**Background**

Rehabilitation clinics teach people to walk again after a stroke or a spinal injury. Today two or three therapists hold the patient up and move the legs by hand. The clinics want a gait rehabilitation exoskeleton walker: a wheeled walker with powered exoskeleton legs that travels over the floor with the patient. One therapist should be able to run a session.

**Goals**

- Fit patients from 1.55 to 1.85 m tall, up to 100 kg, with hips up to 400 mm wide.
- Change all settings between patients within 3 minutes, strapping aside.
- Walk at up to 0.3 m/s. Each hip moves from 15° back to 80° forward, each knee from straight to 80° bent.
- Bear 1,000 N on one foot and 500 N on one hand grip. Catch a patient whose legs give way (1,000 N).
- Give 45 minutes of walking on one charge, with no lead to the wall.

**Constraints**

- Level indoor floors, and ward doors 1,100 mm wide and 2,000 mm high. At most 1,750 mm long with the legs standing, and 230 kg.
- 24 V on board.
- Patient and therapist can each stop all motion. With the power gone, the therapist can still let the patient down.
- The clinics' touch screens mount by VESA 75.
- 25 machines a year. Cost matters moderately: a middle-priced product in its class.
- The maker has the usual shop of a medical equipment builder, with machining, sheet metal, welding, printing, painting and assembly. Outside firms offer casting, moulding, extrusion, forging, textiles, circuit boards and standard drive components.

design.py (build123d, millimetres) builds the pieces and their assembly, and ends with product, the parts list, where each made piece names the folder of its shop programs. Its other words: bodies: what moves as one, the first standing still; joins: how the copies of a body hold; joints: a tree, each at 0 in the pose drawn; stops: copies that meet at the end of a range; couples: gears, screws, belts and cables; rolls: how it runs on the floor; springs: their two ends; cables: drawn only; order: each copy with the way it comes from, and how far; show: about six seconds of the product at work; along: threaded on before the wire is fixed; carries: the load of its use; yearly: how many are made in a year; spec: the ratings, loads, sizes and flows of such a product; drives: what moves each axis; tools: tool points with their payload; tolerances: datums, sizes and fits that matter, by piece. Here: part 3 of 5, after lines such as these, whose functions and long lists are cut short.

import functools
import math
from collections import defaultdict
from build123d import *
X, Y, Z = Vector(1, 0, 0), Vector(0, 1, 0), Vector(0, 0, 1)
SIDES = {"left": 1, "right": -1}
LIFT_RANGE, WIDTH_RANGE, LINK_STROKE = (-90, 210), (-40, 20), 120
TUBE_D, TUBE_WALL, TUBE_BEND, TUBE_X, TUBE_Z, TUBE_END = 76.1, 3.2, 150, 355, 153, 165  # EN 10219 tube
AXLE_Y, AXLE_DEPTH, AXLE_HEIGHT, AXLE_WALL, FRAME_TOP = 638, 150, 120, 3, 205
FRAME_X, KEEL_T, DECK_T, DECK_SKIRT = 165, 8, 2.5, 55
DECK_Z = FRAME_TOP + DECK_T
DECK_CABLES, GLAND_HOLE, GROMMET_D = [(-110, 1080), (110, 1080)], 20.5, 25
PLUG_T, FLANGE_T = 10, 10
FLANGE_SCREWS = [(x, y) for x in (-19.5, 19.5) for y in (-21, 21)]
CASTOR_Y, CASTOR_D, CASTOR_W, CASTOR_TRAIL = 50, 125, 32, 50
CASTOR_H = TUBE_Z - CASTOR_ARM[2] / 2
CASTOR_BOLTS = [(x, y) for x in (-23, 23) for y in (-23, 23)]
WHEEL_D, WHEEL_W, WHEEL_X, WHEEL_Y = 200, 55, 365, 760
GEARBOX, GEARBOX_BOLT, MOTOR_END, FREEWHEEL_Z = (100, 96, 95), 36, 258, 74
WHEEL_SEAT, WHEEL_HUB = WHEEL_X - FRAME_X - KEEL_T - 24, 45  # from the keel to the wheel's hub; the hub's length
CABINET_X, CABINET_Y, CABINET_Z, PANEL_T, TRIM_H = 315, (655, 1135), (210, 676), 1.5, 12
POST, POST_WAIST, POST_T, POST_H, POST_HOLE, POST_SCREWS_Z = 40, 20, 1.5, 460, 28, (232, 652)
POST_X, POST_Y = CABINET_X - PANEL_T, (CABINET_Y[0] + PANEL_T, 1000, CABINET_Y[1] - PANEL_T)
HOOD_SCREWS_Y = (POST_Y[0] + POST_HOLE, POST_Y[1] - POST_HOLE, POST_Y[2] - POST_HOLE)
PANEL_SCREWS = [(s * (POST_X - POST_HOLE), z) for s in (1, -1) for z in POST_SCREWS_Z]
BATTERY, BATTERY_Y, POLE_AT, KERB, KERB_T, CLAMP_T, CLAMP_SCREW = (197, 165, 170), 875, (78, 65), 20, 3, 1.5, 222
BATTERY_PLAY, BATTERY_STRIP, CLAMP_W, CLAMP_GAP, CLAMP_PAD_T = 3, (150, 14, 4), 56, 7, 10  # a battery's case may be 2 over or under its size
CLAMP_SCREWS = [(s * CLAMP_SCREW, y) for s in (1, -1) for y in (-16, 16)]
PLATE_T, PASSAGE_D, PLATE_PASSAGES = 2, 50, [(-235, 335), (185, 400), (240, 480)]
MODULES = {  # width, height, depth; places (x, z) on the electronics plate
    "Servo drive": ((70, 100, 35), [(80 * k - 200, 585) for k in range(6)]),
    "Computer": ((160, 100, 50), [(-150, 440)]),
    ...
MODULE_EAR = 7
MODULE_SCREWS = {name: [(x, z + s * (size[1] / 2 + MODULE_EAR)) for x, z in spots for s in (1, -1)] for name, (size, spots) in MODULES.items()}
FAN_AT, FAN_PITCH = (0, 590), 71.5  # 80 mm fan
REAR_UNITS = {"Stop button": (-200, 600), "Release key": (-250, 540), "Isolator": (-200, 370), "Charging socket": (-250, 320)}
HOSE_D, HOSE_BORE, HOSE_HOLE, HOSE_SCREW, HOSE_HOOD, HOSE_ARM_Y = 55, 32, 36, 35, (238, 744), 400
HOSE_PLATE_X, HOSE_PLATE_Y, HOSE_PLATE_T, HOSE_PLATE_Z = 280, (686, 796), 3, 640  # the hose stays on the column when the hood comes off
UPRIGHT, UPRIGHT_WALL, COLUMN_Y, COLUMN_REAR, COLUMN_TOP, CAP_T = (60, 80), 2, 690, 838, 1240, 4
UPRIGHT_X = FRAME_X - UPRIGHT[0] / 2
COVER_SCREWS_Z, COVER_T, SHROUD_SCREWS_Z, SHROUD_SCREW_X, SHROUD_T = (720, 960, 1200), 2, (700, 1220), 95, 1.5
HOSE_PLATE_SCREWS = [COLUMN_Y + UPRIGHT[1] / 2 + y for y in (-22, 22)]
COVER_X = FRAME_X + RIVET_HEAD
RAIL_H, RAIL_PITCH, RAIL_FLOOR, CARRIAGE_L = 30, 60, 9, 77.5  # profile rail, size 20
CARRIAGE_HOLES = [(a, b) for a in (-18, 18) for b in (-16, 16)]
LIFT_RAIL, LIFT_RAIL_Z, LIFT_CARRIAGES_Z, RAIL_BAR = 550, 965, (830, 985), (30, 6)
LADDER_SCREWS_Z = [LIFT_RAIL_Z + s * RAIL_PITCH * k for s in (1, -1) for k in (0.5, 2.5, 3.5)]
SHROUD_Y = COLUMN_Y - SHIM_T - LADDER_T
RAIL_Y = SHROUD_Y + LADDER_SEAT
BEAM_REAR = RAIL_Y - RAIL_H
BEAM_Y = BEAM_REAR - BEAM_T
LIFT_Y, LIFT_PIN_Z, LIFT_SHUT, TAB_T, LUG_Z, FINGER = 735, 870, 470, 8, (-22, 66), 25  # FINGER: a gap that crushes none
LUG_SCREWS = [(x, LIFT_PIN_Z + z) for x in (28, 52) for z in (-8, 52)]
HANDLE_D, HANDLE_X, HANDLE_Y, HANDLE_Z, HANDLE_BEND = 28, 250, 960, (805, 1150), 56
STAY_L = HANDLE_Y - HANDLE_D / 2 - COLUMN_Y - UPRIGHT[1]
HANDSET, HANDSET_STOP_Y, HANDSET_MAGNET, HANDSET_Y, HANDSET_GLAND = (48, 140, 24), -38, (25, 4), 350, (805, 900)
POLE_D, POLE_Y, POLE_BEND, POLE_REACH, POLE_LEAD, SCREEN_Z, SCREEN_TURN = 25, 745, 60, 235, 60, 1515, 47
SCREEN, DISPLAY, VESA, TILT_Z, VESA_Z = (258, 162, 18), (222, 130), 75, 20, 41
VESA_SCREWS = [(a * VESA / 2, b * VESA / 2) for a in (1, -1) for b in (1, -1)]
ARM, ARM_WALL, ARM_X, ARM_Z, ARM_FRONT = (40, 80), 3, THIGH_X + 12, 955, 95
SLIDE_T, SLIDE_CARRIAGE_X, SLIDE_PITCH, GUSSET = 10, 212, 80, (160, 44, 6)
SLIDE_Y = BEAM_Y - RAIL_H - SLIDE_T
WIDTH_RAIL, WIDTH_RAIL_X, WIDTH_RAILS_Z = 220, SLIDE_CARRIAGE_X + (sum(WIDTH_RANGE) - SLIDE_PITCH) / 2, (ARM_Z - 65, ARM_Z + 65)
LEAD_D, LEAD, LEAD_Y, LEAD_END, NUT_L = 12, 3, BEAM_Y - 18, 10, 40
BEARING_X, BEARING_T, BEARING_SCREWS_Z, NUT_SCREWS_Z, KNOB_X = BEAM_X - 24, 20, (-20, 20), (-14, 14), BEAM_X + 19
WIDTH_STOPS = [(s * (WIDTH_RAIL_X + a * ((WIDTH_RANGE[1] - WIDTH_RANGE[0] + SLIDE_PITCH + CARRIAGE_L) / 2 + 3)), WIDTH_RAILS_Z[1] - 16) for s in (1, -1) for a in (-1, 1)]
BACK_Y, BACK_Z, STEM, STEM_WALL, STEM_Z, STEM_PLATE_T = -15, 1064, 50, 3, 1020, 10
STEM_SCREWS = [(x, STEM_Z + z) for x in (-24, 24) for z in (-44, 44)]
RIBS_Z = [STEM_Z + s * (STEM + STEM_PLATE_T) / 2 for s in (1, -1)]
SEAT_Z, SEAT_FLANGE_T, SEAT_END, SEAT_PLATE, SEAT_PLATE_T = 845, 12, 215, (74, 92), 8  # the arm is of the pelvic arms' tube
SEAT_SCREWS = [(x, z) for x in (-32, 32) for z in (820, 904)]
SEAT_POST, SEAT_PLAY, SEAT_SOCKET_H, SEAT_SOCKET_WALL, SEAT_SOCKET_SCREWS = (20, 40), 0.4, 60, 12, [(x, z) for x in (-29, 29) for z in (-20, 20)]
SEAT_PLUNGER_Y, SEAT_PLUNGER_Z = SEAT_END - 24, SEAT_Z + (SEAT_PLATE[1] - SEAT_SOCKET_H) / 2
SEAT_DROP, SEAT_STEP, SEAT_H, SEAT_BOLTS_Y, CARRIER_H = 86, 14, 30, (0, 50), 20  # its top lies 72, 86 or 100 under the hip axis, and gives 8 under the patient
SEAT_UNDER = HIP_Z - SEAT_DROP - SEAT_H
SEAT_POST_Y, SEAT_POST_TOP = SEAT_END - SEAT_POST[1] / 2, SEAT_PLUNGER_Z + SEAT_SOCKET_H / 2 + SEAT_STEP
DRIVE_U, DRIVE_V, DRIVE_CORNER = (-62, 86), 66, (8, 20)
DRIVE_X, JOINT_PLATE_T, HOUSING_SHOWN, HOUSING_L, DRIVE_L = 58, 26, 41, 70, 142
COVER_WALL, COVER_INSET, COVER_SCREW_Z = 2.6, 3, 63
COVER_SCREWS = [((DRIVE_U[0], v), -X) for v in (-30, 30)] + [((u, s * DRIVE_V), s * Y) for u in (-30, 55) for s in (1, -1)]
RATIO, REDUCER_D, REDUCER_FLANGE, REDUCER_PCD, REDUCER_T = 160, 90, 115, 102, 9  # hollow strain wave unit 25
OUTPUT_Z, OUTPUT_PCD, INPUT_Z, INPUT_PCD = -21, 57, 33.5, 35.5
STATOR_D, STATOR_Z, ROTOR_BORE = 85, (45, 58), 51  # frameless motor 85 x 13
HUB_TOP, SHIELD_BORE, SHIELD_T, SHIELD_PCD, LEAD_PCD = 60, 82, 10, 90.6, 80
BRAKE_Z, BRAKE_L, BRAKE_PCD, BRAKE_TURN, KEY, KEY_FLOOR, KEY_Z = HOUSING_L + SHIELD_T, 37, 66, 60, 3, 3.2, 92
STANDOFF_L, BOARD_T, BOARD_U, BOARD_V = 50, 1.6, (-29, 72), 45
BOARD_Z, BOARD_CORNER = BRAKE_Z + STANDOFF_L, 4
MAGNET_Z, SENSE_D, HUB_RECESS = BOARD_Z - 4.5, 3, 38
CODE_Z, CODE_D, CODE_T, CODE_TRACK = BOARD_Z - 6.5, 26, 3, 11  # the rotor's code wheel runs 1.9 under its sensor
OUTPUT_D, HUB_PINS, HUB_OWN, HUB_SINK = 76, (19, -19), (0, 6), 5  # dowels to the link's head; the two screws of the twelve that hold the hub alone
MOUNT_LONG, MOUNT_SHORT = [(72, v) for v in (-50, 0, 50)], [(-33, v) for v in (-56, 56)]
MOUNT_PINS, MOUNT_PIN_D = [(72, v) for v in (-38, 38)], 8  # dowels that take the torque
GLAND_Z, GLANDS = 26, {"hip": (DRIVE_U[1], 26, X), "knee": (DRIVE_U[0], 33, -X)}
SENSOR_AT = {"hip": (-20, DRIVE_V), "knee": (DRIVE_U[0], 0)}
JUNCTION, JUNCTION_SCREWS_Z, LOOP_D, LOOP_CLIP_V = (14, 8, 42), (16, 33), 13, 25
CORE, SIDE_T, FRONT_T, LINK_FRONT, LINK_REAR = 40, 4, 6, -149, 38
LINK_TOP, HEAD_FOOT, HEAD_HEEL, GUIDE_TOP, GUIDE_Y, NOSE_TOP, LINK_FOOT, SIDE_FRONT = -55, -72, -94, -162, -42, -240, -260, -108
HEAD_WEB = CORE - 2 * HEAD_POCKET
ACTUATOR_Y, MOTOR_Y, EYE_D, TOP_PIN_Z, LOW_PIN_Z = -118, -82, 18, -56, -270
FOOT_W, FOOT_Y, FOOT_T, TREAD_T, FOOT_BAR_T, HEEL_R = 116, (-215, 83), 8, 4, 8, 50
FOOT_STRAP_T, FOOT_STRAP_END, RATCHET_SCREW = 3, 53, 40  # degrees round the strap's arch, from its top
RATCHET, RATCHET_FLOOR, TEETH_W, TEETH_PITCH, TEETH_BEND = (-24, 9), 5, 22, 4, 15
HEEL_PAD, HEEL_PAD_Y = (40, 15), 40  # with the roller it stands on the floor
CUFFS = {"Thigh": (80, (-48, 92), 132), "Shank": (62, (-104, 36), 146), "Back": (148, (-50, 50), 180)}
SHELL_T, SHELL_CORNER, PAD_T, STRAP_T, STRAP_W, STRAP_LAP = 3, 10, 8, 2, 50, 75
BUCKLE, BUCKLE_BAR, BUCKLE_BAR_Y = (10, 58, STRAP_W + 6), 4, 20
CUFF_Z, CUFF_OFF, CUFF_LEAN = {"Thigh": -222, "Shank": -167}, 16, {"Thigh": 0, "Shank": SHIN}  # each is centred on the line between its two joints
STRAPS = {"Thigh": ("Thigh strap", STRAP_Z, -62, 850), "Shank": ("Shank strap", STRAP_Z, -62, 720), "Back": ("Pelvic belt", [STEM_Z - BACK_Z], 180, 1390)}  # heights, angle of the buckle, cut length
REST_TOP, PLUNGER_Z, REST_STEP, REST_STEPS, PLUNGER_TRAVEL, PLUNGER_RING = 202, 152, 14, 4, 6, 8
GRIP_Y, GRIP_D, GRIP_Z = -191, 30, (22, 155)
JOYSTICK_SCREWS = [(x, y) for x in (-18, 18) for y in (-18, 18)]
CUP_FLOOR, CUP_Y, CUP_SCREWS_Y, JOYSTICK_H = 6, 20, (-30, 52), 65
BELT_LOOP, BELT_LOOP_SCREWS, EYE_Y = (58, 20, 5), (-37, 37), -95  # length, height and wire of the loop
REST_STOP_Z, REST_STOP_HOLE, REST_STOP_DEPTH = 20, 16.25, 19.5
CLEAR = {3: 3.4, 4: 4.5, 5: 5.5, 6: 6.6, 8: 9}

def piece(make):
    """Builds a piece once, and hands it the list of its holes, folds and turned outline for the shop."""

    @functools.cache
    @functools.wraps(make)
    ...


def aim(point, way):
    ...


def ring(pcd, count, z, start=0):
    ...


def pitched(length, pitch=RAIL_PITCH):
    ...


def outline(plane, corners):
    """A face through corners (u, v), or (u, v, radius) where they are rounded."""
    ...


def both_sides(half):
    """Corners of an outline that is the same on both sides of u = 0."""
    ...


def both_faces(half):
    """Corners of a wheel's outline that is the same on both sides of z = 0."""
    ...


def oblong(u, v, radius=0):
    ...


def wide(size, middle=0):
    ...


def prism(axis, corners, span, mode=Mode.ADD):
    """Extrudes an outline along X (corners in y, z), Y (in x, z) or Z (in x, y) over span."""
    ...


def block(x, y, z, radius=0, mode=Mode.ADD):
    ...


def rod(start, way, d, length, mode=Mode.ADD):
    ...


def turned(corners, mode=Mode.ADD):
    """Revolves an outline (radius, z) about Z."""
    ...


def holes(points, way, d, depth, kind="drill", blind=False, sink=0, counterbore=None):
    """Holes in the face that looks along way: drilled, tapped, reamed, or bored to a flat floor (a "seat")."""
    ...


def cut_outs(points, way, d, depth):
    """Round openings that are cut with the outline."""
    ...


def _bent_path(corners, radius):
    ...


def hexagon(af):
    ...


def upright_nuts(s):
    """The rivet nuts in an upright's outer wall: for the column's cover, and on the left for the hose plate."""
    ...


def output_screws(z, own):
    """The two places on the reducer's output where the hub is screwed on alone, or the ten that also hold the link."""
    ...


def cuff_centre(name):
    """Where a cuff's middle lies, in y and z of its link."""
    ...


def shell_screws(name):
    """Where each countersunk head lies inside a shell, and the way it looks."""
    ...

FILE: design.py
@piece
def make_link_actuator():
    with BuildPart() as case:
        top = HEAD_FOOT - 2
        rod((0, ACTUATOR_Y, TOP_PIN_Z + 9), -Z, EYE_D, TOP_PIN_Z + 9 - top)
        block(wide(38), (ACTUATOR_Y - 15, MOTOR_Y + 20), (top - 26, top), 8)
        rod((0, ACTUATOR_Y, top - 26), -Z, 28, top - 31 - LINK_FOOT)
        rod((0, MOTOR_Y, top - 26), -Z, 34, 90)
        cut_outs([(0, ACTUATOR_Y, LINK_FOOT)], -Z, EYE_D + 0.2, 152)
        cut_outs([(EYE_D / 2, ACTUATOR_Y, TOP_PIN_Z)], X, 6.05, EYE_D)
    return case.part


@piece
def make_link_actuator_rod():
    with BuildPart() as ram:
        rod((0, ACTUATOR_Y, LOW_PIN_Z - 8), Z, EYE_D, 170)
        cut_outs([(EYE_D / 2, ACTUATOR_Y, LOW_PIN_Z)], X, 6.05, EYE_D)
    return ram.part


# ---------------------------------------------------------------- bought units of the base and the lift


@piece
def make_gear_motor():
    with BuildPart() as motor:
        height, length, width = GEARBOX
        block(wide(length), wide(width), (0, height), 8)
        rod((0, 0, height), Z, 60, WHEEL_SEAT - height - 2)
        rod((length / 2, 0, height / 2), X, 76, 160)
        rod((MOTOR_END, 0, height / 2), -X, 82, 50)  # brake and encoder
        cut_outs([(MOTOR_END, 0, FREEWHEEL_Z)], X, 10.1, 15)
        cut_outs([(a * GEARBOX_BOLT, b * GEARBOX_BOLT, height) for a in (1, -1) for b in (1, -1)], Z, CLEAR[8], height)
        cut_outs([(0, 0, WHEEL_SEAT)], Z, 25.1, 60)
    return motor.part


@piece
def make_freewheel_lever():  # lifts the brake, so that the trainer can be pushed
    with BuildPart() as lever:
        rod((-14.9, 0, 0), X, 10, 18)
        prism(X, both_sides([(8, -8, 6), (6, 65, 5)]), (2, 7))
    return lever.part


@piece
def make_wheel_shaft():
    with BuildPart() as shaft:
        turned([(0, -59.9), (12.5, -59.9), (12.5, 0), (10, 0), (10, WHEEL_HUB - 1), (4, WHEEL_HUB - 1), (4, WHEEL_HUB - 21), (0, WHEEL_HUB - 21)])
        prism(X, oblong(wide(6), wide(32, WHEEL_HUB / 2), 2.99), (6.5, 10), Mode.SUBTRACT)
    return shaft.part


@piece
def make_wheel_hub():
    with BuildPart() as hub:
        rim = wide(WHEEL_W - 4, WHEEL_X - FRAME_X - KEEL_T - WHEEL_SEAT)
        turned([(10.02, 0), (20, 0), (20, 30), (60, 36), (60, rim[0]), (66, rim[0]), (66, rim[1]), (60, rim[1]), (58, 42), (22, 42), (20, WHEEL_HUB), (10.02, WHEEL_HUB)])
        block((0, 12.8), wide(6), (0, WHEEL_HUB), mode=Mode.SUBTRACT)
        cut_outs(ring(82, 8, WHEEL_HUB), Z, 20, 8)
    return hub.part


@piece
def make_tyre():
    with BuildPart() as tyre:
        low, high = wide(WHEEL_W, WHEEL_X - FRAME_X - KEEL_T - WHEEL_SEAT)
        turned([(66, low), (WHEEL_D / 2, low, 14), (WHEEL_D / 2, high, 14), (66, high)])
    return tyre.part


@piece
def make_castor_plate():
    with BuildPart() as plate:
        block(wide(60), wide(60), (CASTOR_H - 3, CASTOR_H), 6)
        rod((0, 0, CASTOR_H), -Z, 48, 11)
        rod((0, 0, CASTOR_H), -Z, 12, 15)
        cut_outs([(x, y, CASTOR_H) for x, y in CASTOR_BOLTS], Z, CLEAR[6], 3)
    return plate.part

@piece
def make_castor_fork():
    with BuildPart() as fork:
        top, axle = CASTOR_H - 11.1, CASTOR_D / 2
        prism(X, [(-42, 72, 6), (-42, top, 20), (28, top, 6), (CASTOR_TRAIL + 16, axle - 14, 10), (CASTOR_TRAIL - 10, axle - 14, 8), (-4, 88, 10), (-20, 72, 6)], wide(54))
        prism(X, [(-50, 0), (-50, 92), (-38, 92), (-38, top - 5, 16), (90, top - 5), (90, 0)], wide(CASTOR_W + 8), Mode.SUBTRACT)
        prism(X, [(-54, 79, 1), (-54, 84, 1), (-26, 87), (-26, 82)], wide(CASTOR_W - 4))  # brake pedal
        rod((-31, -28, 84), X, 8, 62)
        rod((-31, CASTOR_TRAIL, axle), X, 10, 62)
        cut_outs([(0, 0, top)], Z, 12.1, 5)
    return fork.part


@piece
def make_castor_wheel():
    with BuildPart() as wheel:
        turned(both_faces([(5.05, CASTOR_W / 2 + 3.8), (10, CASTOR_W / 2 + 3.8), (14, 11), (46, 11), (50, CASTOR_W / 2), (50, 4), (53, 4)]))
    return wheel.part


@piece
def make_castor_tyre():
    with BuildPart() as tyre:
        turned(both_faces([(53, 4), (50, 4), (50, CASTOR_W / 2), (CASTOR_D / 2, CASTOR_W / 2, 9)]))
    return tyre.part


@piece
def make_lift_actuator():
    with BuildPart() as case:
        rod((-14, 0, 0), X, 28, 28)
        block(wide(28), wide(28), (0, 18))
        block((-26, 72), wide(52), (18, 63), 25)
        rod((46, 0, 63), Z, 42, 92)
        rod((0, 0, 63), Z, 38, LIFT_SHUT - 85)
        cut_outs([(0, 0, LIFT_SHUT)], Z, 25.3, LIFT_SHUT - 65)
        cut_outs([(0, 0, 65)], -Z, 32.3, 15 + LIFT_RANGE[1] - LIFT_RANGE[0])
        block(wide(TAB_T + 0.2), wide(30), (-14, 13), mode=Mode.SUBTRACT)
        cut_outs([(14, 0, 0)], X, 10.2, 28)
    return case.part


@piece
def make_lift_actuator_rod():
    with BuildPart() as ram:
        foot = 65 - LIFT_SHUT
        turned([(0, foot), (16, foot), (16, foot + 15), (12.5, foot + 15), (12.5, 10.5), (10.5, 12.5), (0, 12.5)])
        block(wide(TAB_T + 0.2), wide(30), (-13, 13), mode=Mode.SUBTRACT)
        cut_outs([(14, 0, 0)], X, 10.2, 28)
    return ram.part


def rail_section(play):
    return both_sides([(10 + play, 0), (10 + play, 6 + play), (7.3 + play, 8.5), (7.3 + play, 11.5), (10 + play, 14 - play), (10 + play, 17.5 + play)])


@piece
def make_rail(length):
    with BuildPart() as rail:
        prism(X, rail_section(0), wide(length))
        holes([(x, 0, 17.5) for x in pitched(length)], Z, 6, 17.5, counterbore=(9.5, 17.5 - RAIL_FLOOR))
    return rail.part


@piece
def make_carriage():
    with BuildPart() as carriage:
        block(wide(50.5), wide(44), (4.6, RAIL_H))
        block(wide(CARRIAGE_L), wide(43), (4.6, RAIL_H - 1))
        prism(X, rail_section(0.04), wide(CARRIAGE_L), Mode.SUBTRACT)
        cut_outs([(a, b, RAIL_H) for a, b in CARRIAGE_HOLES], Z, 5, 7)
    return carriage.part


@piece
def make_lead_screw():
    with BuildPart() as screw:
        rod((1 - BEARING_X, 0, 0), X, LEAD_D, 2 * BEARING_X - 2.2)
        rod((-KNOB_X - 22, 0, 0), X, LEAD_END, KNOB_X + 22 + BEARING_X + BEARING_T)
    return screw.part


@piece
def make_lead_nut():
    with BuildPart() as nut:
        seat = SLIDE_Y + SLIDE_T - LEAD_Y
        prism(X, oblong((seat, 11), wide(40), 2), wide(NUT_L))
        cut_outs([(NUT_L / 2, 0, 0)], X, LEAD_D + 0.1, NUT_L)
        cut_outs([(0, seat, z) for z in NUT_SCREWS_Z], -Y, 5, 11)
    return nut.part


@piece
def make_knob():
    with BuildPart() as knob:
        turned([(LEAD_END / 2 + 0.02, 0), (13, 0), (13, 16), (25, 18), (25, 32, 4), (0, 32), (0, 22), (LEAD_END / 2 + 0.02, 22)])
        cut_outs(ring(60, 6, 32), Z, 18, 16)
        cut_outs([(13, 0, 8)], X, 6, 9)
    return knob.part


@piece
def make_clamp_knob():
    with BuildPart() as knob:
        turned([(0, -16), (3, -16), (3, 0), (6, 0), (7, 9), (16, 11), (16, 20, 3), (0, 20)])
        cut_outs(ring(38, 5, 20), Z, 12, 12)
    return knob.part


# ---------------------------------------------------------------- bought electrics and fittings


@piece
def make_battery():
    with BuildPart() as battery:
        length, width, height = BATTERY
        block(wide(length), wide(width), (0, height), 6)
        fillet(battery.faces().sort_by(Axis.Z)[-1].edges(), 3)
        for s in (1, -1):
            block(wide(40, s * (length / 2 - 20)), (width / 2 - 35, width / 2), (height - 14, height), mode=Mode.SUBTRACT)
            rod((s * POLE_AT[0], POLE_AT[1], height - 14), Z, 16, 8)
    return battery.part


@piece
def make_module(name):
    with BuildPart() as module:
        w, h, depth = MODULES[name][0]
        block(wide(w), wide(h), (0, depth), 2)
        block(wide(min(w, 30)), wide(h + 4 * MODULE_EAR), (0, 2), 2)
        block(wide(w - 10), wide(12, h / 2 - 10), (depth, depth + 10))  # plug-in terminals
        cut_outs([(0, s * (h / 2 + MODULE_EAR), 2) for s in (1, -1)], Z, CLEAR[4], 2)
    return module.part


@piece
def make_fan():
    with BuildPart() as fan:
        block(wide(80), wide(80), (0, 25), 4)
        cut_outs([(0, 0, 25)], Z, 77, 25)
        rod((0, 0, 0), Z, 34, 24)
        for u, v in ((78, 4), (4, 78)):
            block(wide(u), wide(v), (0, 3))
        cut_outs([(a * FAN_PITCH / 2, b * FAN_PITCH / 2, 25) for a in (1, -1) for b in (1, -1)], Z, CLEAR[4], 25)
    return fan.part


@piece
def make_panel_unit(name):  # for a 22.3 mm hole, IEC 60947-5-1
    with BuildPart() as unit:
        barrel = [(0, -34), (9.5, -34), (9.5, -12), (11, -12), (11, 0), (14.75, 0)]
        if name == "Stop button":
            turned(barrel + [(14.75, 11), (11, 11), (11, 24), (20, 25), (20, 37, 7), (0, 39)])
        else:
            turned(barrel + [(14.75, 9), (13, 11), (0, 11)])
        if name == "Charging socket":
            cut_outs(ring(9, 3, 11), Z, 2.5, 14)
        elif name != "Stop button":
            prism(X, oblong(wide(44 if name == "Isolator" else 24), (10, 32), 5), wide(9 if name == "Isolator" else 3))
    return unit.part


@piece
def make_rocker_switch():  # up, off, down: its spring holds it level
    with BuildPart() as switch:
        block(wide(19), wide(12.7), (-11, 0))
        for x in (-7, 0, 7):
            block(wide(0.8, x), wide(4.8), (-17.1, -11))
        block(wide(21), wide(15), (0, 2))
        prism(Y, [(-8.3, 2), (8.3, 2), (8.3, 4.5), (0, 3), (-8.3, 4.5)], wide(10))
    return switch.part


@piece
def make_hose_fitting():
    with BuildPart() as fitting:
        block(wide(2 * HOSE_SCREW + 14), wide(HOSE_D + 3), (0, 3), 20)
        rod((0, 0, 0), Z, HOSE_D + 3, 22)
        cut_outs([(0, 0, 22)], Z, HOSE_D + 0.4, 19)
        cut_outs([(0, 0, 3)], Z, HOSE_BORE, 3)
        cut_outs([(s * HOSE_SCREW, 0, 3) for s in (1, -1)], Z, CLEAR[4], 3)
    return fitting.part


@piece
def make_tilt_sleeve():
    with BuildPart() as head:
        turned([(POLE_D / 2 + 0.05, -35), (19, -35), (19, 5), (0, 5), (0, 0), (POLE_D / 2 + 0.05, 0)])
        prism(X, oblong(wide(20), (0, TILT_Z + 10), 8), wide(28))
        block(wide(12.2), wide(20), (5, TILT_Z + 10), mode=Mode.SUBTRACT)
        rod((-16, 0, TILT_Z), X, 8, 32)
        cut_outs([(19, 0, -18)], X, 6, 8)
    return head.part


@piece
def make_tilt_plate():  # VESA 75
    with BuildPart() as plate:
        prism(X, [(-9, TILT_Z - 9, 8), (9, TILT_Z - 9, 8), (9, VESA_Z - 3), (-9, VESA_Z - 3)], wide(12))
        block(wide(VESA + 16), wide(VESA + 16), (VESA_Z - 3, VESA_Z), 8)
        cut_outs([(6, 0, TILT_Z)], X, 8.04, 12)
        cut_outs([(x, y, VESA_Z) for x, y in VESA_SCREWS], Z, CLEAR[4], 3)
    return plate.part


@piece
def make_screen():
    with BuildPart() as screen:
        w, h, depth = SCREEN
        block(wide(w), wide(h), (0, depth), 12)
        fillet(screen.edges().filter_by(Plane.XY), 3)
        block(wide(DISPLAY[0] + 2.4), wide(DISPLAY[1] + 2.4), (depth - 1, depth), mode=Mode.SUBTRACT)
        cut_outs([(x, y, 0) for x, y in VESA_SCREWS], -Z, 4, 7)
    return screen.part


@piece
def make_display():
    with BuildPart() as glass:
        block(wide(DISPLAY[0]), wide(DISPLAY[1]), (SCREEN[2] - 1, SCREEN[2]))
    return glass.part


@piece
def make_joystick_base():
    with BuildPart() as base:
        turned([(0, -28), (16, -28), (16, 0), (20, 0), (20, 6, 2), (0, 6)])
        block(wide(44), wide(44), (0, 3), 4)
        Sphere(10.05, mode=Mode.SUBTRACT)
        cut_outs([(x, y, 3) for x, y in JOYSTICK_SCREWS], Z, CLEAR[3], 3)
    return base.part


@piece
def make_joystick_lever():
    with BuildPart() as lever:
        folds = [p for r, z in ((17, 11), (13, 19), (9, 27)) for p in ((r - 6, z - 1), (r, z), (r, z + 2.5), (r - 6, z + 6))]
        turned([(0, 0), (4, 0), (4, 10)] + folds[1:] + [(4, 38), (8, JOYSTICK_H, 2), (0, JOYSTICK_H)])
        Sphere(10)
    return lever.part


@piece
def make_grip():
    with BuildPart() as grip:
        (low, top), r = GRIP_Z, GRIP_D / 2
        turned([(11, low), (r + 1, low), (r + 1, low + 7), (r - 1.5, low + 12), (r, (low + top) / 2, 300), (r - 2, top - 26, 20), (r + 1, top - 14, 10), (r + 1, top - 8), (r + 0.2, top - 7.5), (r + 1, top - 7), (r + 1, top, 4), (0, top), (0, 89), (11, 89)])
    return grip.part


@piece
def make_plunger_body():
    with BuildPart() as body:
        rod((0, 0, 0), -Z, 12, 20)
        prism(Z, hexagon(14), (0, 7))
        cut_outs([(0, 0, 7)], Z, 6.06, 27)
        cut_outs([(0, 0, -8)], Z, 8.1, 2 + PLUNGER_TRAVEL)
    return body.part


@piece
def make_plunger_pin():
    with BuildPart() as pin:
        turned([(0, -26), (2.5, -26), (3, -25.5), (3, -16), (4, -16), (4, -14), (3, -14), (3, 7.3), (7.7, 7.3), (7.2, 18, 6), (12.5, 21, 1.5), (12.5, 27, 3), (7, 31.3, 10), (0, 31.3)])
    return pin.part


@piece
def make_buckle():  # both halves, latched; the strap's tail runs through the ladder lock at -y
    with BuildPart() as buckle:
        t, length, w = BUCKLE
        body = BUCKLE_BAR_Y - BUCKLE_BAR / 2 - STRAP_T - 0.5
        prism(X, oblong(wide(length), wide(w), 2), (0, t))
        chamfer(buckle.faces().sort_by(Axis.X)[-1].edges(), 1)
        for s in (1, -1):
            block((0, t), wide(length / 2, s * (body + length / 4)), wide(STRAP_W + 1), mode=Mode.SUBTRACT)
            rod((t / 2, s * BUCKLE_BAR_Y, -w / 2), Z, BUCKLE_BAR, w)
            prism(X, both_sides([(10, s * w / 2), (6, s * (w / 2 - 6), 2)]), (t - 3, t), Mode.SUBTRACT)  # the latches
        block((t - 2.2, t - 0.2), (1.5 - length / 2, 4 - length / 2), wide(STRAP_W + 1))
        block((t - 1, t), wide(0.8, -body + 3), wide(w), mode=Mode.SUBTRACT)  # where the halves meet
    return buckle.part


@piece
def make_ratchet():  # it lies on the strap's arch, and its screw comes up through the strap
    with BuildPart() as ratchet:
        (rear, front), t = RATCHET, FOOT_STRAP_T
        floor = t + RATCHET_FLOOR
        prism(Y, [(rear, 0), (front, 0), (front, floor + 6, 2), (front - 8, floor + 11, 4), (rear, floor + 8, 3)], wide(TEETH_W + 5))
        rod((0, -STRAP_W / 2, -HEEL_R), Y, 2 * (HEEL_R + t), STRAP_W, Mode.SUBTRACT)
        block(RATCHET, wide(TEETH_W + 0.4), (floor, floor + t + 0.1), mode=Mode.SUBTRACT)  # the ladder strap's way, under the pawl
        block((rear + 5, rear + 18), wide(14), (floor + 5, floor + 11), 2, Mode.SUBTRACT)  # the lever's bow
        cut_outs([(0, 0, 0)], -Z, 4, floor)
    return ratchet.part


@piece
def make_heel_pad():
    with BuildPart() as pad:
        d, height = HEEL_PAD
        turned([(0, -7.5), (4, -7.5), (4, 0), (d / 2, 0), (d / 2, height, 4), (0, height)])
    return pad.part


@piece
def make_seat():  # its nose lies at -y, and the sit bones bear on it from 20 to 50 behind the hip axis
    with BuildPart() as seat:
        rows = [(-75, 32, 18), (-50, 40, 26), (-20, 76, 29), (15, 156, SEAT_H), (50, 170, SEAT_H), (82, 140, 26)]  # place, width, height
        loft([outline(Plane.XZ.offset(-y), both_sides([(w / 2, 0, 3), (w / 2, h, h / 2)])) for y, w, h in rows])
        cut_outs([(0, y, 0) for y in SEAT_BOLTS_Y], -Z, 8, 12)
    return seat.part


@piece
def make_belt_loop():  # for 50 mm webbing; its feet lie on z = 0
    with BuildPart() as loop:
        length, height, d = BELT_LOOP
        corners = [(-length / 2, 0, 1), (-length / 2, 0, height - d / 2), (length / 2, 0, height - d / 2), (length / 2, 0, 1)]
        sweep(Face(Wire.make_circle(d / 2, Plane(corners[0]))), _bent_path(corners, 12))
        for x in BELT_LOOP_SCREWS:
            block(wide(18, x - math.copysign(3, x)), wide(11), (0, 2), 4)
        cut_outs([(x, 0, 2) for x in BELT_LOOP_SCREWS], Z, CLEAR[4], 2)
    return loop.part


@piece
def make_strap_eye():  # for a forearm strap of 20 mm
    with BuildPart() as eye:
        turned([(0, -8), (2, -8), (2, 0), (4, 0), (4, 2), (0, 2)])
        prism(Y, oblong(wide(27), (1, 17), 4), wide(3))
        prism(Y, oblong(wide(21), (4, 14), 1), wide(3), Mode.SUBTRACT)
    return eye.part


@piece
def make_small_stop():  # its barrel is for a 16.2 mm hole, IEC 60947-5-5
    with BuildPart() as button:
        turned([(0, -REST_STOP_DEPTH), (7.5, -REST_STOP_DEPTH), (7.5, -11), (8, -11), (8, 0), (11, 0), (11, 8), (15, 9), (15, 18, 5), (0, 20)])
    return button.part


@piece
def make_handset():  # its lead leaves at +y
    with BuildPart() as handset:
        w, length, t = HANDSET
        block(wide(w), wide(length), (0, t), 12)
        fillet(handset.faces().sort_by(Axis.Z)[-1].edges(), 4)
        for x in (-10, 10):  # keys: lift and links, up and down
            for y in (5, 30):
                rod((x, y, t), Z, 14, 1.5)
        rod((0, length / 2, t / 2), Y, 10, 12)
        cut_outs([(0, HANDSET_STOP_Y, t)], Z, 16, REST_STOP_DEPTH + 0.5)
        cut_outs([(0, 0, 0)], -Z, *HANDSET_MAGNET)
    return handset.part


# ---------------------------------------------------------------- putting it together

# Every screw that has no lock nut is set with medium-strength threadlocker.
PLACES, BODIES, JOINS = defaultdict(list), defaultdict(list), []
JOINTS, STOPS, COUPLES, DRIVES, SPRINGS, TOOLS, WHEELS, CABLES = [], [], [], [], [], [], [], []
HERE = Location()


def listed(vector, digits=3):
    return [round(v, digits) + 0.0 for v in vector]


def facing(point, way, across):
    return Location(Plane(point, x_dir=across, z_dir=way))


def flipped(s):
    """Turns a left-hand piece over for the right side."""
    return Rot(0, 90 - 90 * s, 0)


def join(kind, copies, to):
    JOINS.extend([copy, to, kind] for copy in copies)


class Bench:
    """Fits pieces to one body, in order. Places and ways are given in its own frame."""

    def __init__(self, body, frame=HERE, steps=None):
        self.body, self.frame, self.steps = body, frame, [] if steps is None else steps

    def at(self, place=HERE, body=None):
        """Goes on with the same work, in another frame or on another body."""
        return Bench(body or self.body, self.frame * place, self.steps)

    def aside(self, place=HERE, body=None):
        """Starts a group that is built first and mounted as a whole."""
        return Bench(body or self.body, self.frame * place)

    def point(self, p):
        return listed((self.frame * Pos(p)).position)

    def way(self, v):
        return listed((self.frame * Pos(Vector(v).normalized())).position - self.frame.position, 6)

    def copy(self, name, place=HERE, body=None):
        PLACES[name].append(self.frame * place)
        BODIES[body or self.body].append(f"{name}-{len(PLACES[name])}")
        return BODIES[body or self.body][-1]

    def step(self, copies, way=None, travel=0):
        self.steps.append({"put": copies, **({"from": self.way(way), "travel": travel} if way else {})})
        return copies

    def put(self, name, place=HERE, way=None, travel=0):
        return self.step([self.copy(name, place)], way, travel)[0]

    def several(self, name, places, way, travel):
        return self.step([self.copy(name, place) for place in places], way, travel)

    def screws(self, name, points, way):
        return self.several(name, [aim(p, way) for p in points], way, int(name.split("x")[-1]) + 2)

    def nuts(self, name, points, way, travel=20):
        return self.several(name, [aim(p, way) for p in points], way, travel)

    def path(self, *moves):
        """The last step's way, from its place outward, where that isn't straight."""
        self.steps[-1] = {"put": self.steps[-1]["put"], "path": [listed(Vector(self.way(move)) * move.length) for move in moves]}

    def mount(self, name, group, way, travel):
        self.steps.append({"group": name, "steps": group.steps})
        self.step(["@" + name], way, travel)

    def joint(self, name, kind, moves, axis, at=(0, 0, 0), **more):
        JOINTS.append({"name": name, "type": kind, "on": self.body, "moves": moves, "at": self.point(at), "axis": self.way(axis), **more})

    def via(self, p, way):
        """A point of a cable's run."""
        return [self.body, self.point(p), self.way(way)]


def stop(joint, at, *between):
    STOPS.append({"joint": joint, "at": at, "between": list(between)})


def drive(joint, by, rated, peak, speed):
    DRIVES.append({"joint": joint, "by": list(by), "rated": rated, "peak": peak, "speed": speed, "brake": True})


def clinch(bench, m, points, way, sheet):
    join("press", bench.nuts(f"Clinch nut M{m}", points, way, 5), sheet)


def rivet_nuts(bench, points, way, tube):
    join("crimp", bench.nuts("Rivet nut", points, way, 12), tube)


def weld_base(base):
    beam = base.put("Axle beam", Pos(0, AXLE_Y + AXLE_DEPTH / 2, FRAME_TOP - AXLE_HEIGHT / 2))
    keels = [base.put("Keel", Pos(s * (FRAME_X + KEEL_T / 2), 0, 0), s * X, 20) for s in SIDES.values()]
    tube = base.put("Outrigger tube", Pos(0, 0, TUBE_Z), -Y, 60)
    uprights = [base.put(f"{side.title()} upright", Pos(s * UPRIGHT_X, COLUMN_Y + UPRIGHT[1] / 2, 0), Z, 20) for side, s in SIDES.items()]
    for s, keel, upright in zip(SIDES.values(), keels, uprights):
        join("weld", [keel], upright)
        join("weld", [base.put("Rail bar", Pos(s * UPRIGHT_X, COLUMN_Y + UPRIGHT_WALL, LIFT_RAIL_Z), Z, LIFT_RAIL + 10)], upright)
    floor = base.aside()
    deck = floor.put("Deck")
    clinch(floor, 5, [(x, BATTERY_Y + y, FRAME_TOP) for x, y in CLAMP_SCREWS], -Z, deck)
    base.mount("deck", floor, Z, COLUMN_TOP)
    cap = base.put("Column cap", Pos(0, 0, COLUMN_TOP), Z, 20)
    join("weld", keels + uprights + [tube, deck], beam)
    join("weld", keels, tube)
    join("weld", keels, deck)
    join("weld", uprights, cap)
    join("weld", [base.put("Actuator foot", Pos(0, LIFT_Y, DECK_Z), Z, 20)], deck)
    for s, upright in zip(SIDES.values(), uprights):
        for z in HANDLE_Z:
            spot = facing((s * UPRIGHT_X, COLUMN_Y + UPRIGHT[1], z), Y, X)
            join("weld", [upright, base.put("Handle stay", spot, Y, 20)], base.put("Stay pad", spot, Y, STAY_L + 10))
        turns = (45 + 45 * s, 225 - 45 * s, 225 - 45 * s)
        for y, turn in zip(POST_Y, turns):
            corner = base.aside(Pos(s * POST_X, y, DECK_Z) * Rot(0, 0, turn))
            post = corner.put("Cabinet post")
            for way, along in ((X, Y), (Y, X)):
                clinch(corner, 5, [way * POST_T + along * POST_HOLE + Z * (z - DECK_Z) for z in POST_SCREWS_Z], way, post)
            base.mount(post.lower(), corner, Z, 20)
            join("weld", [post], deck)
        join("weld", [base.put("Tube plug", facing((s * TUBE_X, TUBE_END, TUBE_Z), -Y, X), -Y, 20)], tube)
    kerbs = base.several("Battery stop", [Pos(0, BATTERY_Y + s * (BATTERY[1] / 2 + BATTERY_PLAY), DECK_Z) * Rot(0, 0, 90 - 90 * s) for s in SIDES.values()], Z, 25)
    join("weld", kerbs, deck)
    for s, upright in zip(SIDES.values(), uprights):  # after coating
        rivet_nuts(base, upright_nuts(s), s * X, upright)
    return kerbs


def fit_castor(base, side, s):
    end = facing((s * TUBE_X, TUBE_END, TUBE_Z), -Y, X)
    arm = base.aside()
    flange = arm.put("Castor flange", end)
    join("weld", [arm.put("Castor arm", Pos(s * TUBE_X, TUBE_END - FLANGE_T, TUBE_Z), -Y, 20)], flange)  # TIG
    castor = arm.at(Pos(s * TUBE_X, CASTOR_Y, 0))
    fork, axle = castor.at(body=f"{side} castor"), aim((0, CASTOR_TRAIL, CASTOR_D / 2), X)
    castor.put("Castor plate", HERE, -Z, 20)
    castor.screws("Hexagon bolt M6x12", [(x, y, CASTOR_H - 3) for x, y in CASTOR_BOLTS], -Z)
    parts = castor.step([fork.copy("Castor fork")] + [fork.copy(name, axle, f"{side} castor wheel") for name in ("Castor wheel", "Castor tyre")], -Z, 20)
    base.mount(f"{side} castor", arm, -Y, 40)
    base.at(end).screws("Cap screw M6x20", [(x, y, FLANGE_T) for x, y in FLANGE_SCREWS], Z)
    castor.joint(f"{side} castor", "hinge", fork.body, Z, (0, 0, CASTOR_H - 11))
    fork.joint(f"{side} castor wheel", "hinge", f"{side} castor wheel", X, axle.position)
    WHEELS.append([f"{side} castor wheel", parts[-1]])


def fit_wheel(base, side, s):
    motor = base.at(facing((s * (FRAME_X + KEEL_T), WHEEL_Y, WHEEL_D / 2), s * X, Y))
    wheel = motor.at(Pos(0, 0, WHEEL_SEAT), f"{side} wheel")
    pivot = Pos(MOTOR_END, 0, FREEWHEEL_Z)
    case, shaft, lever = motor.step([motor.copy("Gear motor"), wheel.copy("Wheel shaft"), motor.copy("Freewheel lever", pivot, f"{side} freewheel")], Z, 250)
    motor.joint(f"{side} freewheel", "hinge", f"{side} freewheel", s * X, pivot.position, range=[0, 40], holds_by=[case, lever])  # a detent inside the brake keeps both settings
    motor.screws("Cap screw M8x110", [(a * GEARBOX_BOLT, b * GEARBOX_BOLT, GEARBOX[0]) for a in (1, -1) for b in (1, -1)], Z)
    wheel.put("Wheel key", Pos(6.5, 0, WHEEL_HUB / 2), X, 10)
    tyre = wheel.step([wheel.copy("Wheel hub"), wheel.copy("Tyre")], Z, 60)[1]
    wheel.nuts("Wheel washer", [(0, 0, WHEEL_HUB)], Z)
    wheel.screws("Button screw M8x20", [(0, 0, WHEEL_HUB + 4)], Z)
    base.joint(f"{side} wheel", "hinge", wheel.body, X, (s * WHEEL_X, WHEEL_Y, WHEEL_D / 2))
    drive(f"{side} wheel", (case, shaft), 30, 75, 366)
    WHEELS.append([f"{side} wheel", tyre])


def fit_panel_unit(panel, name, x, z, face, wall, nut_way, nut_travel):
    """A switch or socket in a wall that looks rearward; its nut is held behind the hole first."""
    panel.put("Panel nut", aim((x, face - wall, z), -Y), nut_way, nut_travel)
    panel.put(name, aim((x, face, z), Y), Y, 40)


def fit_cabinet(base, kerbs):
    base.nuts("Gland nut", [(x, y, DECK_Z) for x, y in DECK_CABLES], Z, 10)
    base.nuts("Cable gland", [(x, y, FRAME_TOP) for x, y in DECK_CABLES], -Z, 12)
    plate = base.aside(Pos(0, POST_Y[1], 0))
    sheet = plate.put("Electronics plate")
    clinch(plate, 4, [(x, 0, z) for spots in MODULE_SCREWS.values() for x, z in spots], -Y, sheet)
    plate.nuts("Large grommet", [(x, PLATE_T, z) for x, z in PLATE_PASSAGES], Y, 10)
    for name, (_, spots) in MODULES.items():
        plate.several(name, [facing((x, PLATE_T, z), Y, -X) for x, z in spots], Y, 20)
        plate.screws("Cap screw M4x8", [(x, PLATE_T + 2, z) for x, z in MODULE_SCREWS[name]], Y)
    base.mount("electronics", plate, Z, 470)
    base.screws("Button screw M5x8", [(x, POST_Y[1] + PLATE_T, z) for x, z in PANEL_SCREWS], Y)
    for s, kerb in zip(SIDES.values(), kerbs):
        join("glue", [base.put("Battery strip", facing((0, BATTERY_Y + s * (BATTERY[1] / 2 + BATTERY_PLAY), DECK_Z + KERB / 2), -s * Y, X), -s * Y, 10)], kerb)
    for s in SIDES.values():  # they slide in, and out again, from the sides
        base.put("Battery", Pos(s * (BATTERY[0] / 2 + 0.1), BATTERY_Y, DECK_Z), s * X, 320)
    clamp = base.aside(Pos(0, BATTERY_Y, DECK_Z))
    hat = clamp.put("Battery clamp")
    join("glue", [clamp.put("Battery pad", Pos(0, 0, BATTERY[2] + CLAMP_GAP), -Z, 180)], hat)
    for s in SIDES.values():
        join("glue", [clamp.put("Battery strip", facing((s * (BATTERY[0] + BATTERY_PLAY), 0, BATTERY[2] / 2), -s * X, Z), -s * X, 10)], hat)
    base.mount("battery clamp", clamp, Z, 180)
    base.screws("Button screw M5x8", [(x, BATTERY_Y + y, DECK_Z + CLAMP_T) for x, y in CLAMP_SCREWS], Z)
    outlet = base.aside()
    sheet = outlet.put("Hose plate")
    clinch(outlet, 4, [(HOSE_HOOD[0], HOSE_HOOD[1] + s * HOSE_SCREW, CABINET_Z[1] - HOSE_PLATE_T) for s in (1, -1)], -Z, sheet)
    fit_hose_end(outlet.at(facing((*HOSE_HOOD, CABINET_Z[1]), Z, Y)), "Button screw M4x10")
    base.mount("hose plate", outlet, Z, 70)
    base.screws("Button screw M4x12", [(COVER_X + HOSE_PLATE_T, y, HOSE_PLATE_Z) for y in HOSE_PLATE_SCREWS], X)
    base.put("Hood", HERE, Y, 500)
    for s in SIDES.values():
        base.screws("Button screw M5x8", [(s * CABINET_X, y, z) for y in HOOD_SCREWS_Y for z in POST_SCREWS_Z], s * X)
    front = base.put("Front panel", Pos(0, CABINET_Y[0], 0), -Y, 40)
    base.screws("Button screw M5x8", [(x, CABINET_Y[0], z) for x, z in PANEL_SCREWS], -Y)
    join("glue", [base.put("Front trim", Pos(0, CABINET_Y[0], CABINET_Z[1]), -Y, 10)], front)
    rear, inside = base.aside(), CABINET_Y[1] - PANEL_T
    rear.put("Rear panel", Pos(0, CABINET_Y[1], 0) * Rot(0, 0, 180))
    for name, (x, z) in REAR_UNITS.items():
        fit_panel_unit(rear, name, x, z, CABINET_Y[1], PANEL_T, -Y, 20)
    fan = rear.at(facing((FAN_AT[0], inside, FAN_AT[1]), -Y, X))
    corners = [(a * FAN_PITCH / 2, b * FAN_PITCH / 2) for a in (1, -1) for b in (1, -1)]
    fan.put("Fan", HERE, Z, 40)
    fan.screws("Button screw M4x35", [(x, y, -PANEL_T) for x, y in corners], -Z)
    fan.nuts("Nut M4", [(x, y, 25) for x, y in corners], Z)
    base.mount("rear panel", rear, Y, 50)
    base.screws("Button screw M5x8", [(x, CABINET_Y[1], z) for x, z in PANEL_SCREWS], Y)


def fit_hose_end(wall, screw):
    wall.put("Hose fitting", HERE, Z, 20)
    wall.several(screw, [Pos(s * HOSE_SCREW, 0, 3) for s in (1, -1)], Z, 12)


def fit_rail(bench, name, screw, length, carriages, body):
    """Screws a rail down and runs its carriages on from the end; gives the rail and the carriages."""
    rail = bench.put(name, HERE, Z, 20)
    bench.screws(screw, [(x, 0, RAIL_FLOOR) for x in pitched(length)], Z)
    return rail, [bench.at(body=body).put(name.replace("rail", "carriage"), Pos(x, 0, 0), X, length / 2 - x + 45) for x in carriages]


def fit_pin(bench, z, half):
    bench.screws("Cap screw M10x45", [(half, LIFT_Y, z)], X)
    bench.nuts("Lock nut M10", [(-half, LIFT_Y, z)], -X)


def fit_lift(base):
    lift = base.at(body="lift")
    spots = [(s * UPRIGHT_X, z) for s in SIDES.values() for z in LADDER_SCREWS_Z]
    base.nuts("Shim", [(x, COLUMN_Y, z) for x, z in spots], -Y)  # on bare steel, each peeled until both seats lie in one plane within 0.05
    base.put("Rail plate", Pos(0, SHROUD_Y, 0), -Y, 30)
    base.screws("Button screw M6x16", [(x, RAIL_Y + 4, z) for x, z in spots], -Y)
    base.put("Column shroud", Pos(0, SHROUD_Y, 0), -Y, 30)
    base.screws("Button screw M4x12", [(s * SHROUD_SCREW_X, SHROUD_Y - SHROUD_T, z) for s in (1, -1) for z in SHROUD_SCREWS_Z], -Y)
    for s in SIDES.values():
        fit_rail(base.at(facing((s * UPRIGHT_X, RAIL_Y, LIFT_RAIL_Z), -Y, Z)), "Lift rail", "Cap screw M5x16", LIFT_RAIL, [z - LIFT_RAIL_Z for z in LIFT_CARRIAGES_Z], "lift")
    beam = lift.aside()
    plate = beam.put("Lift beam", Pos(0, BEAM_Y, 0))
    beam.put("Lift lug", Pos(0, BEAM_REAR, LIFT_PIN_Z), Y, 20)
    beam.screws("Cap screw M8x25", [(x, BEAM_REAR + TAB_T, z) for x, z in LUG_SCREWS], Y)
    lift.mount("lift beam", beam, -Y, 100)
    lift.screws("Button screw M5x25", [(s * UPRIGHT_X + b, BEAM_Y, z + a) for s in (1, -1) for z in LIFT_CARRIAGES_Z for a, b in CARRIAGE_HOLES], -Y)
    fit_pin(lift, LIFT_PIN_Z, 12.5)
    base.joint("lift", "slide", "lift", Z, (0, LIFT_Y, LIFT_PIN_Z), range=LIFT_RANGE)
    return lift, plate


def fit_width(lift, beam):
    """Rails, end stops and the right- and left-hand screw that sets both arms."""
    pair = [SLIDE_CARRIAGE_X - WIDTH_RAIL_X - x for x in (SLIDE_PITCH, 0)]
    carriages = {side: [fit_rail(lift.at(facing((s * WIDTH_RAIL_X, BEAM_Y, z), -Y, s * X)), "Width rail", "Cap screw M5x16", WIDTH_RAIL, pair, f"{side} arm")[1]
                        for z in WIDTH_RAILS_Z] for side, s in SIDES.items()}
    pins = lift.several("Dowel 6x40", [aim((x, BEAM_REAR, z), -Y) for x, z in WIDTH_STOPS], -Y, 25)
    join("press", pins, beam)
    spindle = lift.aside(Pos(0, LEAD_Y, ARM_Z))
    screw, *nuts = spindle.step([spindle.copy("Lead screw", body="width screw")] + [spindle.copy("Lead nut", Pos(s * SLIDE_CARRIAGE_X, 0, 0), f"{side} arm") for side, s in SIDES.items()])
    for side, s in SIDES.items():
        end = spindle.aside()
        bearing = end.put("Screw bearing", facing((s * (BEARING_X + BEARING_T / 2), 0, 0), -s * X, s * Z))
        join("press", [end.put("Screw bush", aim((s * BEARING_X, 0, 0), -s * X), -s * X, 12)], bearing)
        spindle.mount(f"{side} screw bearing", end, s * X, 60)
    lift.mount("lead screw", spindle, -Y, 60)
    lift.screws("Cap screw M6x35", [(s * (BEARING_X + BEARING_T / 2), LEAD_Y - 4, ARM_Z + z) for s in (1, -1) for z in BEARING_SCREWS_Z], -Y)
    knob = lift.at(facing((-KNOB_X, LEAD_Y, ARM_Z), -X, -Y), "width screw")
    knob.put("Width knob", HERE, Z, 30)
    knob.screws("Set screw M6x8", [(LEAD_END / 2 + 8, 0, 8)], X)
    lift.joint("width screw", "hinge", "width screw", X, (0, LEAD_Y, ARM_Z), range=[end * 360 / LEAD for end in WIDTH_RANGE])
    for k, (side, s) in enumerate(SIDES.items()):
        lift.joint(f"{side} width", "slide", f"{side} arm", s * X, (s * SLIDE_CARRIAGE_X, LEAD_Y, ARM_Z), range=WIDTH_RANGE)
        COUPLES.append({"follows": f"{side} width", "drive": "width screw", "ratio": LEAD / 360, "between": [nuts[k], screw], "unit": True})
        for end, carriage, pin in zip(WIDTH_RANGE, carriages[side][1], pins[2 * k:]):
            stop(f"{side} width", end, carriage, pin)


def fit_cuff(bench, name):
    """Shell, straps and pad about the bench's z, screwed to the saddle or ribs that lie along +x."""
    cuff, (r, _, height), (webbing, heights, angle, _) = bench.aside(), CUFFS[name], STRAPS[name]
    shell = cuff.put(f"{name} shell")
    for z in heights:
        loop = cuff.aside(Pos(0, 0, z))
        buckle = loop.put("Buckle", Rot(0, 0, angle) * Pos(r + SHELL_T, 0, 0))
        strap = loop.put(webbing)
        loop.steps[-1]["in_place"] = "threaded"
        join("sew", [strap], buckle)
        cuff.mount(strap.lower(), loop, math.copysign(1, z) * Z, 110)
        join("glue", [strap], shell)  # held by hook-and-loop tape, and taken off for washing
    bench.mount(f"{bench.body} cuff", cuff, -X, 25)
    for p, way in shell_screws(name):
        bench.screws("Sunk screw M4x12", [p], way)
    join("glue", [bench.put(f"{name} pad", HERE, math.copysign(1, bench.way(Z)[2]) * Z, height + 15)], shell)  # hook-and-loop tape too
    return shell


def fit_back(lift):
    stem, back = lift.aside(), Pos(0, BACK_Y, BACK_Z) * Rot(0, 0, 90)
    tube = stem.put("Back stem", Pos(0, 0, STEM_Z))
    join("weld", [stem.put("Stem flange", Pos(0, BEAM_Y, STEM_Z), Y, 20)], tube)
    join("weld", stem.several("Back rib", [back * Pos(0, 0, z - BACK_Z) for z in RIBS_Z], -Y, 60), tube)
    lift.mount("back stem", stem, -Y, 30)
    lift.screws("Cap screw M8x25", [(x, BEAM_Y - STEM_PLATE_T, z) for x, z in STEM_SCREWS], -Y)
    fit_cuff(lift.at(back), "Back")

def fit_plunger(wall, name):
    """An index plunger in a wall that looks along z; gives its pin."""
    wall.put("Plunger ring", HERE, Z, 20)
    knob = wall.at(Pos(0, 0, PLUNGER_RING))
    _, pin = knob.step([knob.copy("Plunger body"), knob.copy("Plunger pin", body=name)], Z, 30)
    knob.joint(name, "slide", name, Z, range=[0, PLUNGER_TRAVEL])
    return pin


def fit_seat(lift):
    """The saddle between the patient's thighs, which takes the weight that the standing foot doesn't"""
    arm = lift.aside()
    tube = arm.put("Seat arm", Pos(0, 0, SEAT_Z))
    flange = arm.put("Seat flange", Pos(0, BEAM_Y, SEAT_Z), Y, 20)
    gusset = arm.put("Arm gusset", Pos(0, BEAM_Y - SEAT_FLANGE_T, SEAT_Z + ARM[1] / 2), Z, 20)
    plate = arm.put("Seat plate", Pos(0, SEAT_END, SEAT_Z), -Y, 20)
    join("weld", [flange, gusset, plate], tube)
    join("weld", [gusset], flange)
    socket = arm.put("Seat socket", Pos(0, SEAT_END, SEAT_PLUNGER_Z), -Y, 20)
    arm.screws("Cap screw M6x20", [(x, SEAT_END + SEAT_PLATE_T, SEAT_PLUNGER_Z + z) for x, z in SEAT_SOCKET_SCREWS], Y)
    seat = arm.aside(body="seat")
    carrier = seat.put("Seat carrier")
    saddle = seat.put("Seat", Pos(0, 0, SEAT_UNDER), Z, 20)
    seat.screws("Button screw M8x30", [(0, y, SEAT_UNDER - CARRIER_H) for y in SEAT_BOLTS_Y], -Z)
    arm.mount("saddle", seat, -Z, 120)
    seat = arm.at(body="seat")
    washer = seat.nuts("Stop washer", [(0, SEAT_POST_Y, SEAT_POST_TOP)], Z)[0]
    seat.screws("Button screw M8x16", [(0, SEAT_POST_Y, SEAT_POST_TOP + 2)], Z)
    pin = fit_plunger(arm.at(aim(((SEAT_POST[0] + SEAT_PLAY) / 2 + SEAT_SOCKET_WALL, SEAT_PLUNGER_Y, SEAT_PLUNGER_Z), X)), "seat plunger")
    lift.joint("seat", "slide", "seat", Z, (0, SEAT_POST_Y, SEAT_PLUNGER_Z), range=[-SEAT_STEP, SEAT_STEP], after={"seat plunger": PLUNGER_TRAVEL}, holds_by=[pin, carrier])
    stop("seat", -SEAT_STEP, washer, socket)
    stop("seat", SEAT_STEP, carrier, plate)
    lift.mount("seat", arm, -Y, 30)
    for s in SIDES.values():
        lift.screws("Cap screw M8x30", [(x, BEAM_Y - SEAT_FLANGE_T, z) for x, z in SEAT_SCREWS if s * x > 0], -Y)
        lift.path(-45 * Y, 30 * s * X, 450 * Z)
    return saddle


def loop_clip(s):
    """Where the knee's cable is clipped to the back of the hip's joint plate."""
    return facing((DRIVE_U[1], -s * LOOP_CLIP_V, -JOINT_PLATE_T / 2), X, Z)


def fit_drive(carrier, side, kind, link, axis, span, **more):
    """A joint drive, built on the bench and bolted to its hip block or yoke; the carrier's z points outward."""
    name, unit, s = f"{side} {kind}", carrier.aside(), SIDES[side]
    turned_with_link = link.frame * facing((s * DRIVE_X, 0, 0), s * X, Y)
    housing = unit.put(f"{kind.title()} housing")
    stator = unit.put("Stator", HERE, -Z, 70)  # with its leads on the inlet's side
    join("glue", [stator], housing)
    gear = unit.aside()
    spin, output = gear.at(body=f"{name} rotor"), Bench(link.body, turned_with_link)
    _, flange, wave = gear.step([gear.copy("Reducer housing"), output.copy("Reducer output"), spin.copy("Reducer input")])
    shaft = spin.put("Rotor shaft", HERE, Z, 20)
    spin.screws("Cap screw M3x30", ring(INPUT_PCD, 6, HUB_TOP), Z)
    rotor = spin.put("Rotor", Pos(0, 0, STATOR_Z[0] - 1), Z, 90)
    join("glue", [rotor], shaft)
    inner, _ = gear.step([spin.copy("Bearing inner ring", Pos(0, 0, HOUSING_L)), gear.copy("Bearing outer ring", Pos(0, 0, HOUSING_L))], Z, 60)
    join("press", [inner, spin.put("Sense bush", Pos(0, 0, CODE_Z - 10), Z, 15)], shaft)
    unit.mount(f"{name} gear", gear, -Z, 135)
    unit.screws("Cap screw M4x16", ring(REDUCER_PCD, 12, -REDUCER_T), -Z)
    unit.put("Wave washer", Pos(0, 0, HOUSING_L + 6), Z, 55)
    unit.put("End shield", HERE, Z, 65)
    unit.screws("Cap screw M3x16", ring(SHIELD_PCD, 3, BRAKE_Z, 60), Z)
    spin = unit.at(body=spin.body)
    spin.put("Brake key", Pos(KEY_FLOOR, 0, KEY_Z), X, 10)
    unit.step([unit.copy("Brake", Pos(0, 0, BRAKE_Z)), spin.copy("Brake disc", Pos(0, 0, BRAKE_Z))], Z, 55)
    unit.screws("Cap screw M4x45", ring(BRAKE_PCD, 3, BRAKE_Z + BRAKE_L, BRAKE_TURN), Z)
    join("glue", [spin.put("Code wheel", Pos(0, 0, CODE_Z), Z, 10)], shaft)  # flush with the shaft's end
    hub, face = Bench(link.body, turned_with_link), HEAD_WEB / 2 - DRIVE_X
    disc = hub.put("Output hub")
    join("press", hub.several("Dowel 6x20", [Pos(0, v, face - 10) for v in HUB_PINS], -Z, 15), disc)
    sense = hub.put("Sense rod", HERE, Z, 25)
    join("glue", [disc], sense)
    unit.mount(f"{name} hub", hub, -Z, 155)
    hub = Bench(link.body, turned_with_link, unit.steps)
    hub.screws("Cap screw M4x25", output_screws(face + HUB_SINK, True), -Z)
    join("glue", [hub.put("Sense magnet", Pos(0, 0, MAGNET_Z), Z, 10)], sense)
    unit.several("Standoff", [Pos(p) for p in ring(SHIELD_PCD, 3, BRAKE_Z)], Z, 10)
    unit.put("Joint board", Pos(0, 0, BOARD_Z + BOARD_T) * Rot(180, 0, 0), Z, 20)
    unit.screws("Cap screw M3x6", ring(SHIELD_PCD, 3, BOARD_Z + BOARD_T), Z)
    u, v, way = GLANDS[kind]
    unit.nuts("Cable gland", [(u, a * v, GLAND_Z) for a in (1, -1)], way, 12)
    unit.put("Drive cover", HERE, Z, 105)
    for way in (-X, Y, -Y):
        unit.screws("Button screw M3x8", [(*p, COVER_SCREW_Z) for p, w in COVER_SCREWS if w == way], way)
    seat = unit.aside()
    plate = seat.put("Joint plate")
    join("press", seat.several("Dowel 8x50", [Pos(u, v, -JOINT_PLATE_T / 2 - 25) for u, v in MOUNT_PINS], -Z, 45), plate)
    unit.mount(f"{name} plate", seat, -Z, 50)
    unit.screws("Cap screw M6x30", [(u, v, 7 - JOINT_PLATE_T) for u, v in MOUNT_SHORT], -Z)
    u, v = SENSOR_AT[kind]
    edge = unit.at(facing((u, -s * v, 6 - JOINT_PLATE_T), -s * Y if v else -X, Z))
    edge.put("Limit sensor", HERE, Z, 10)
    edge.screws("Cap screw M3x12", [(0, 0, 8)], Z)
    if kind == "hip":
        under = unit.at(facing((u, -s * v, 0), -s * Y, Z))
        under.put("Sensor junction", HERE, Z, 10)
        under.screws("Cap screw M3x12", [(z, 0, JUNCTION[1]) for z in JUNCTION_SCREWS_Z], Z)
        clip = unit.at(loop_clip(s))
        clip.put(f"P-clip {LOOP_D}", HERE, Z, 20)
        clip.screws("Button screw M4x8", [(0, 0, 2.4)], Z)
    carrier.mount(f"{name} drive", unit, Z, 50)
    carrier.screws("Cap screw M8x80", [(u, v, -JOINT_PLATE_T - CORE) for u, v in MOUNT_LONG], -Z)
    carrier.joint(name, "hinge", link.body, axis, (0, 0, -DRIVE_X), range=span, **more)
    carrier.joint(f"{name} rotor", "hinge", spin.body, axis, (0, 0, STATOR_Z[0]))
    COUPLES.append({"follows": f"{name} rotor", "drive": name, "ratio": -RATIO, "between": [wave, flange], "unit": True})
    # 0.9 N m x 160 x 60%; the peak is the reducer's. It swings the leg, while floor and saddle carry the body.
    # Past 55 degrees a hip lifts a heavy leg for seconds only, and its brake then holds it (320 N m).
    drive(name, (stator, rotor), 86, 229, 159)


def cuff_place(s, name):
    return Pos(-s * (CORE / 2 + SIDE_T + CUFF_OFF + SHELL_T + CUFFS[name][0]), *cuff_centre(name)) * Rot(-CUFF_LEAN[name], 0, 0) * flipped(s)
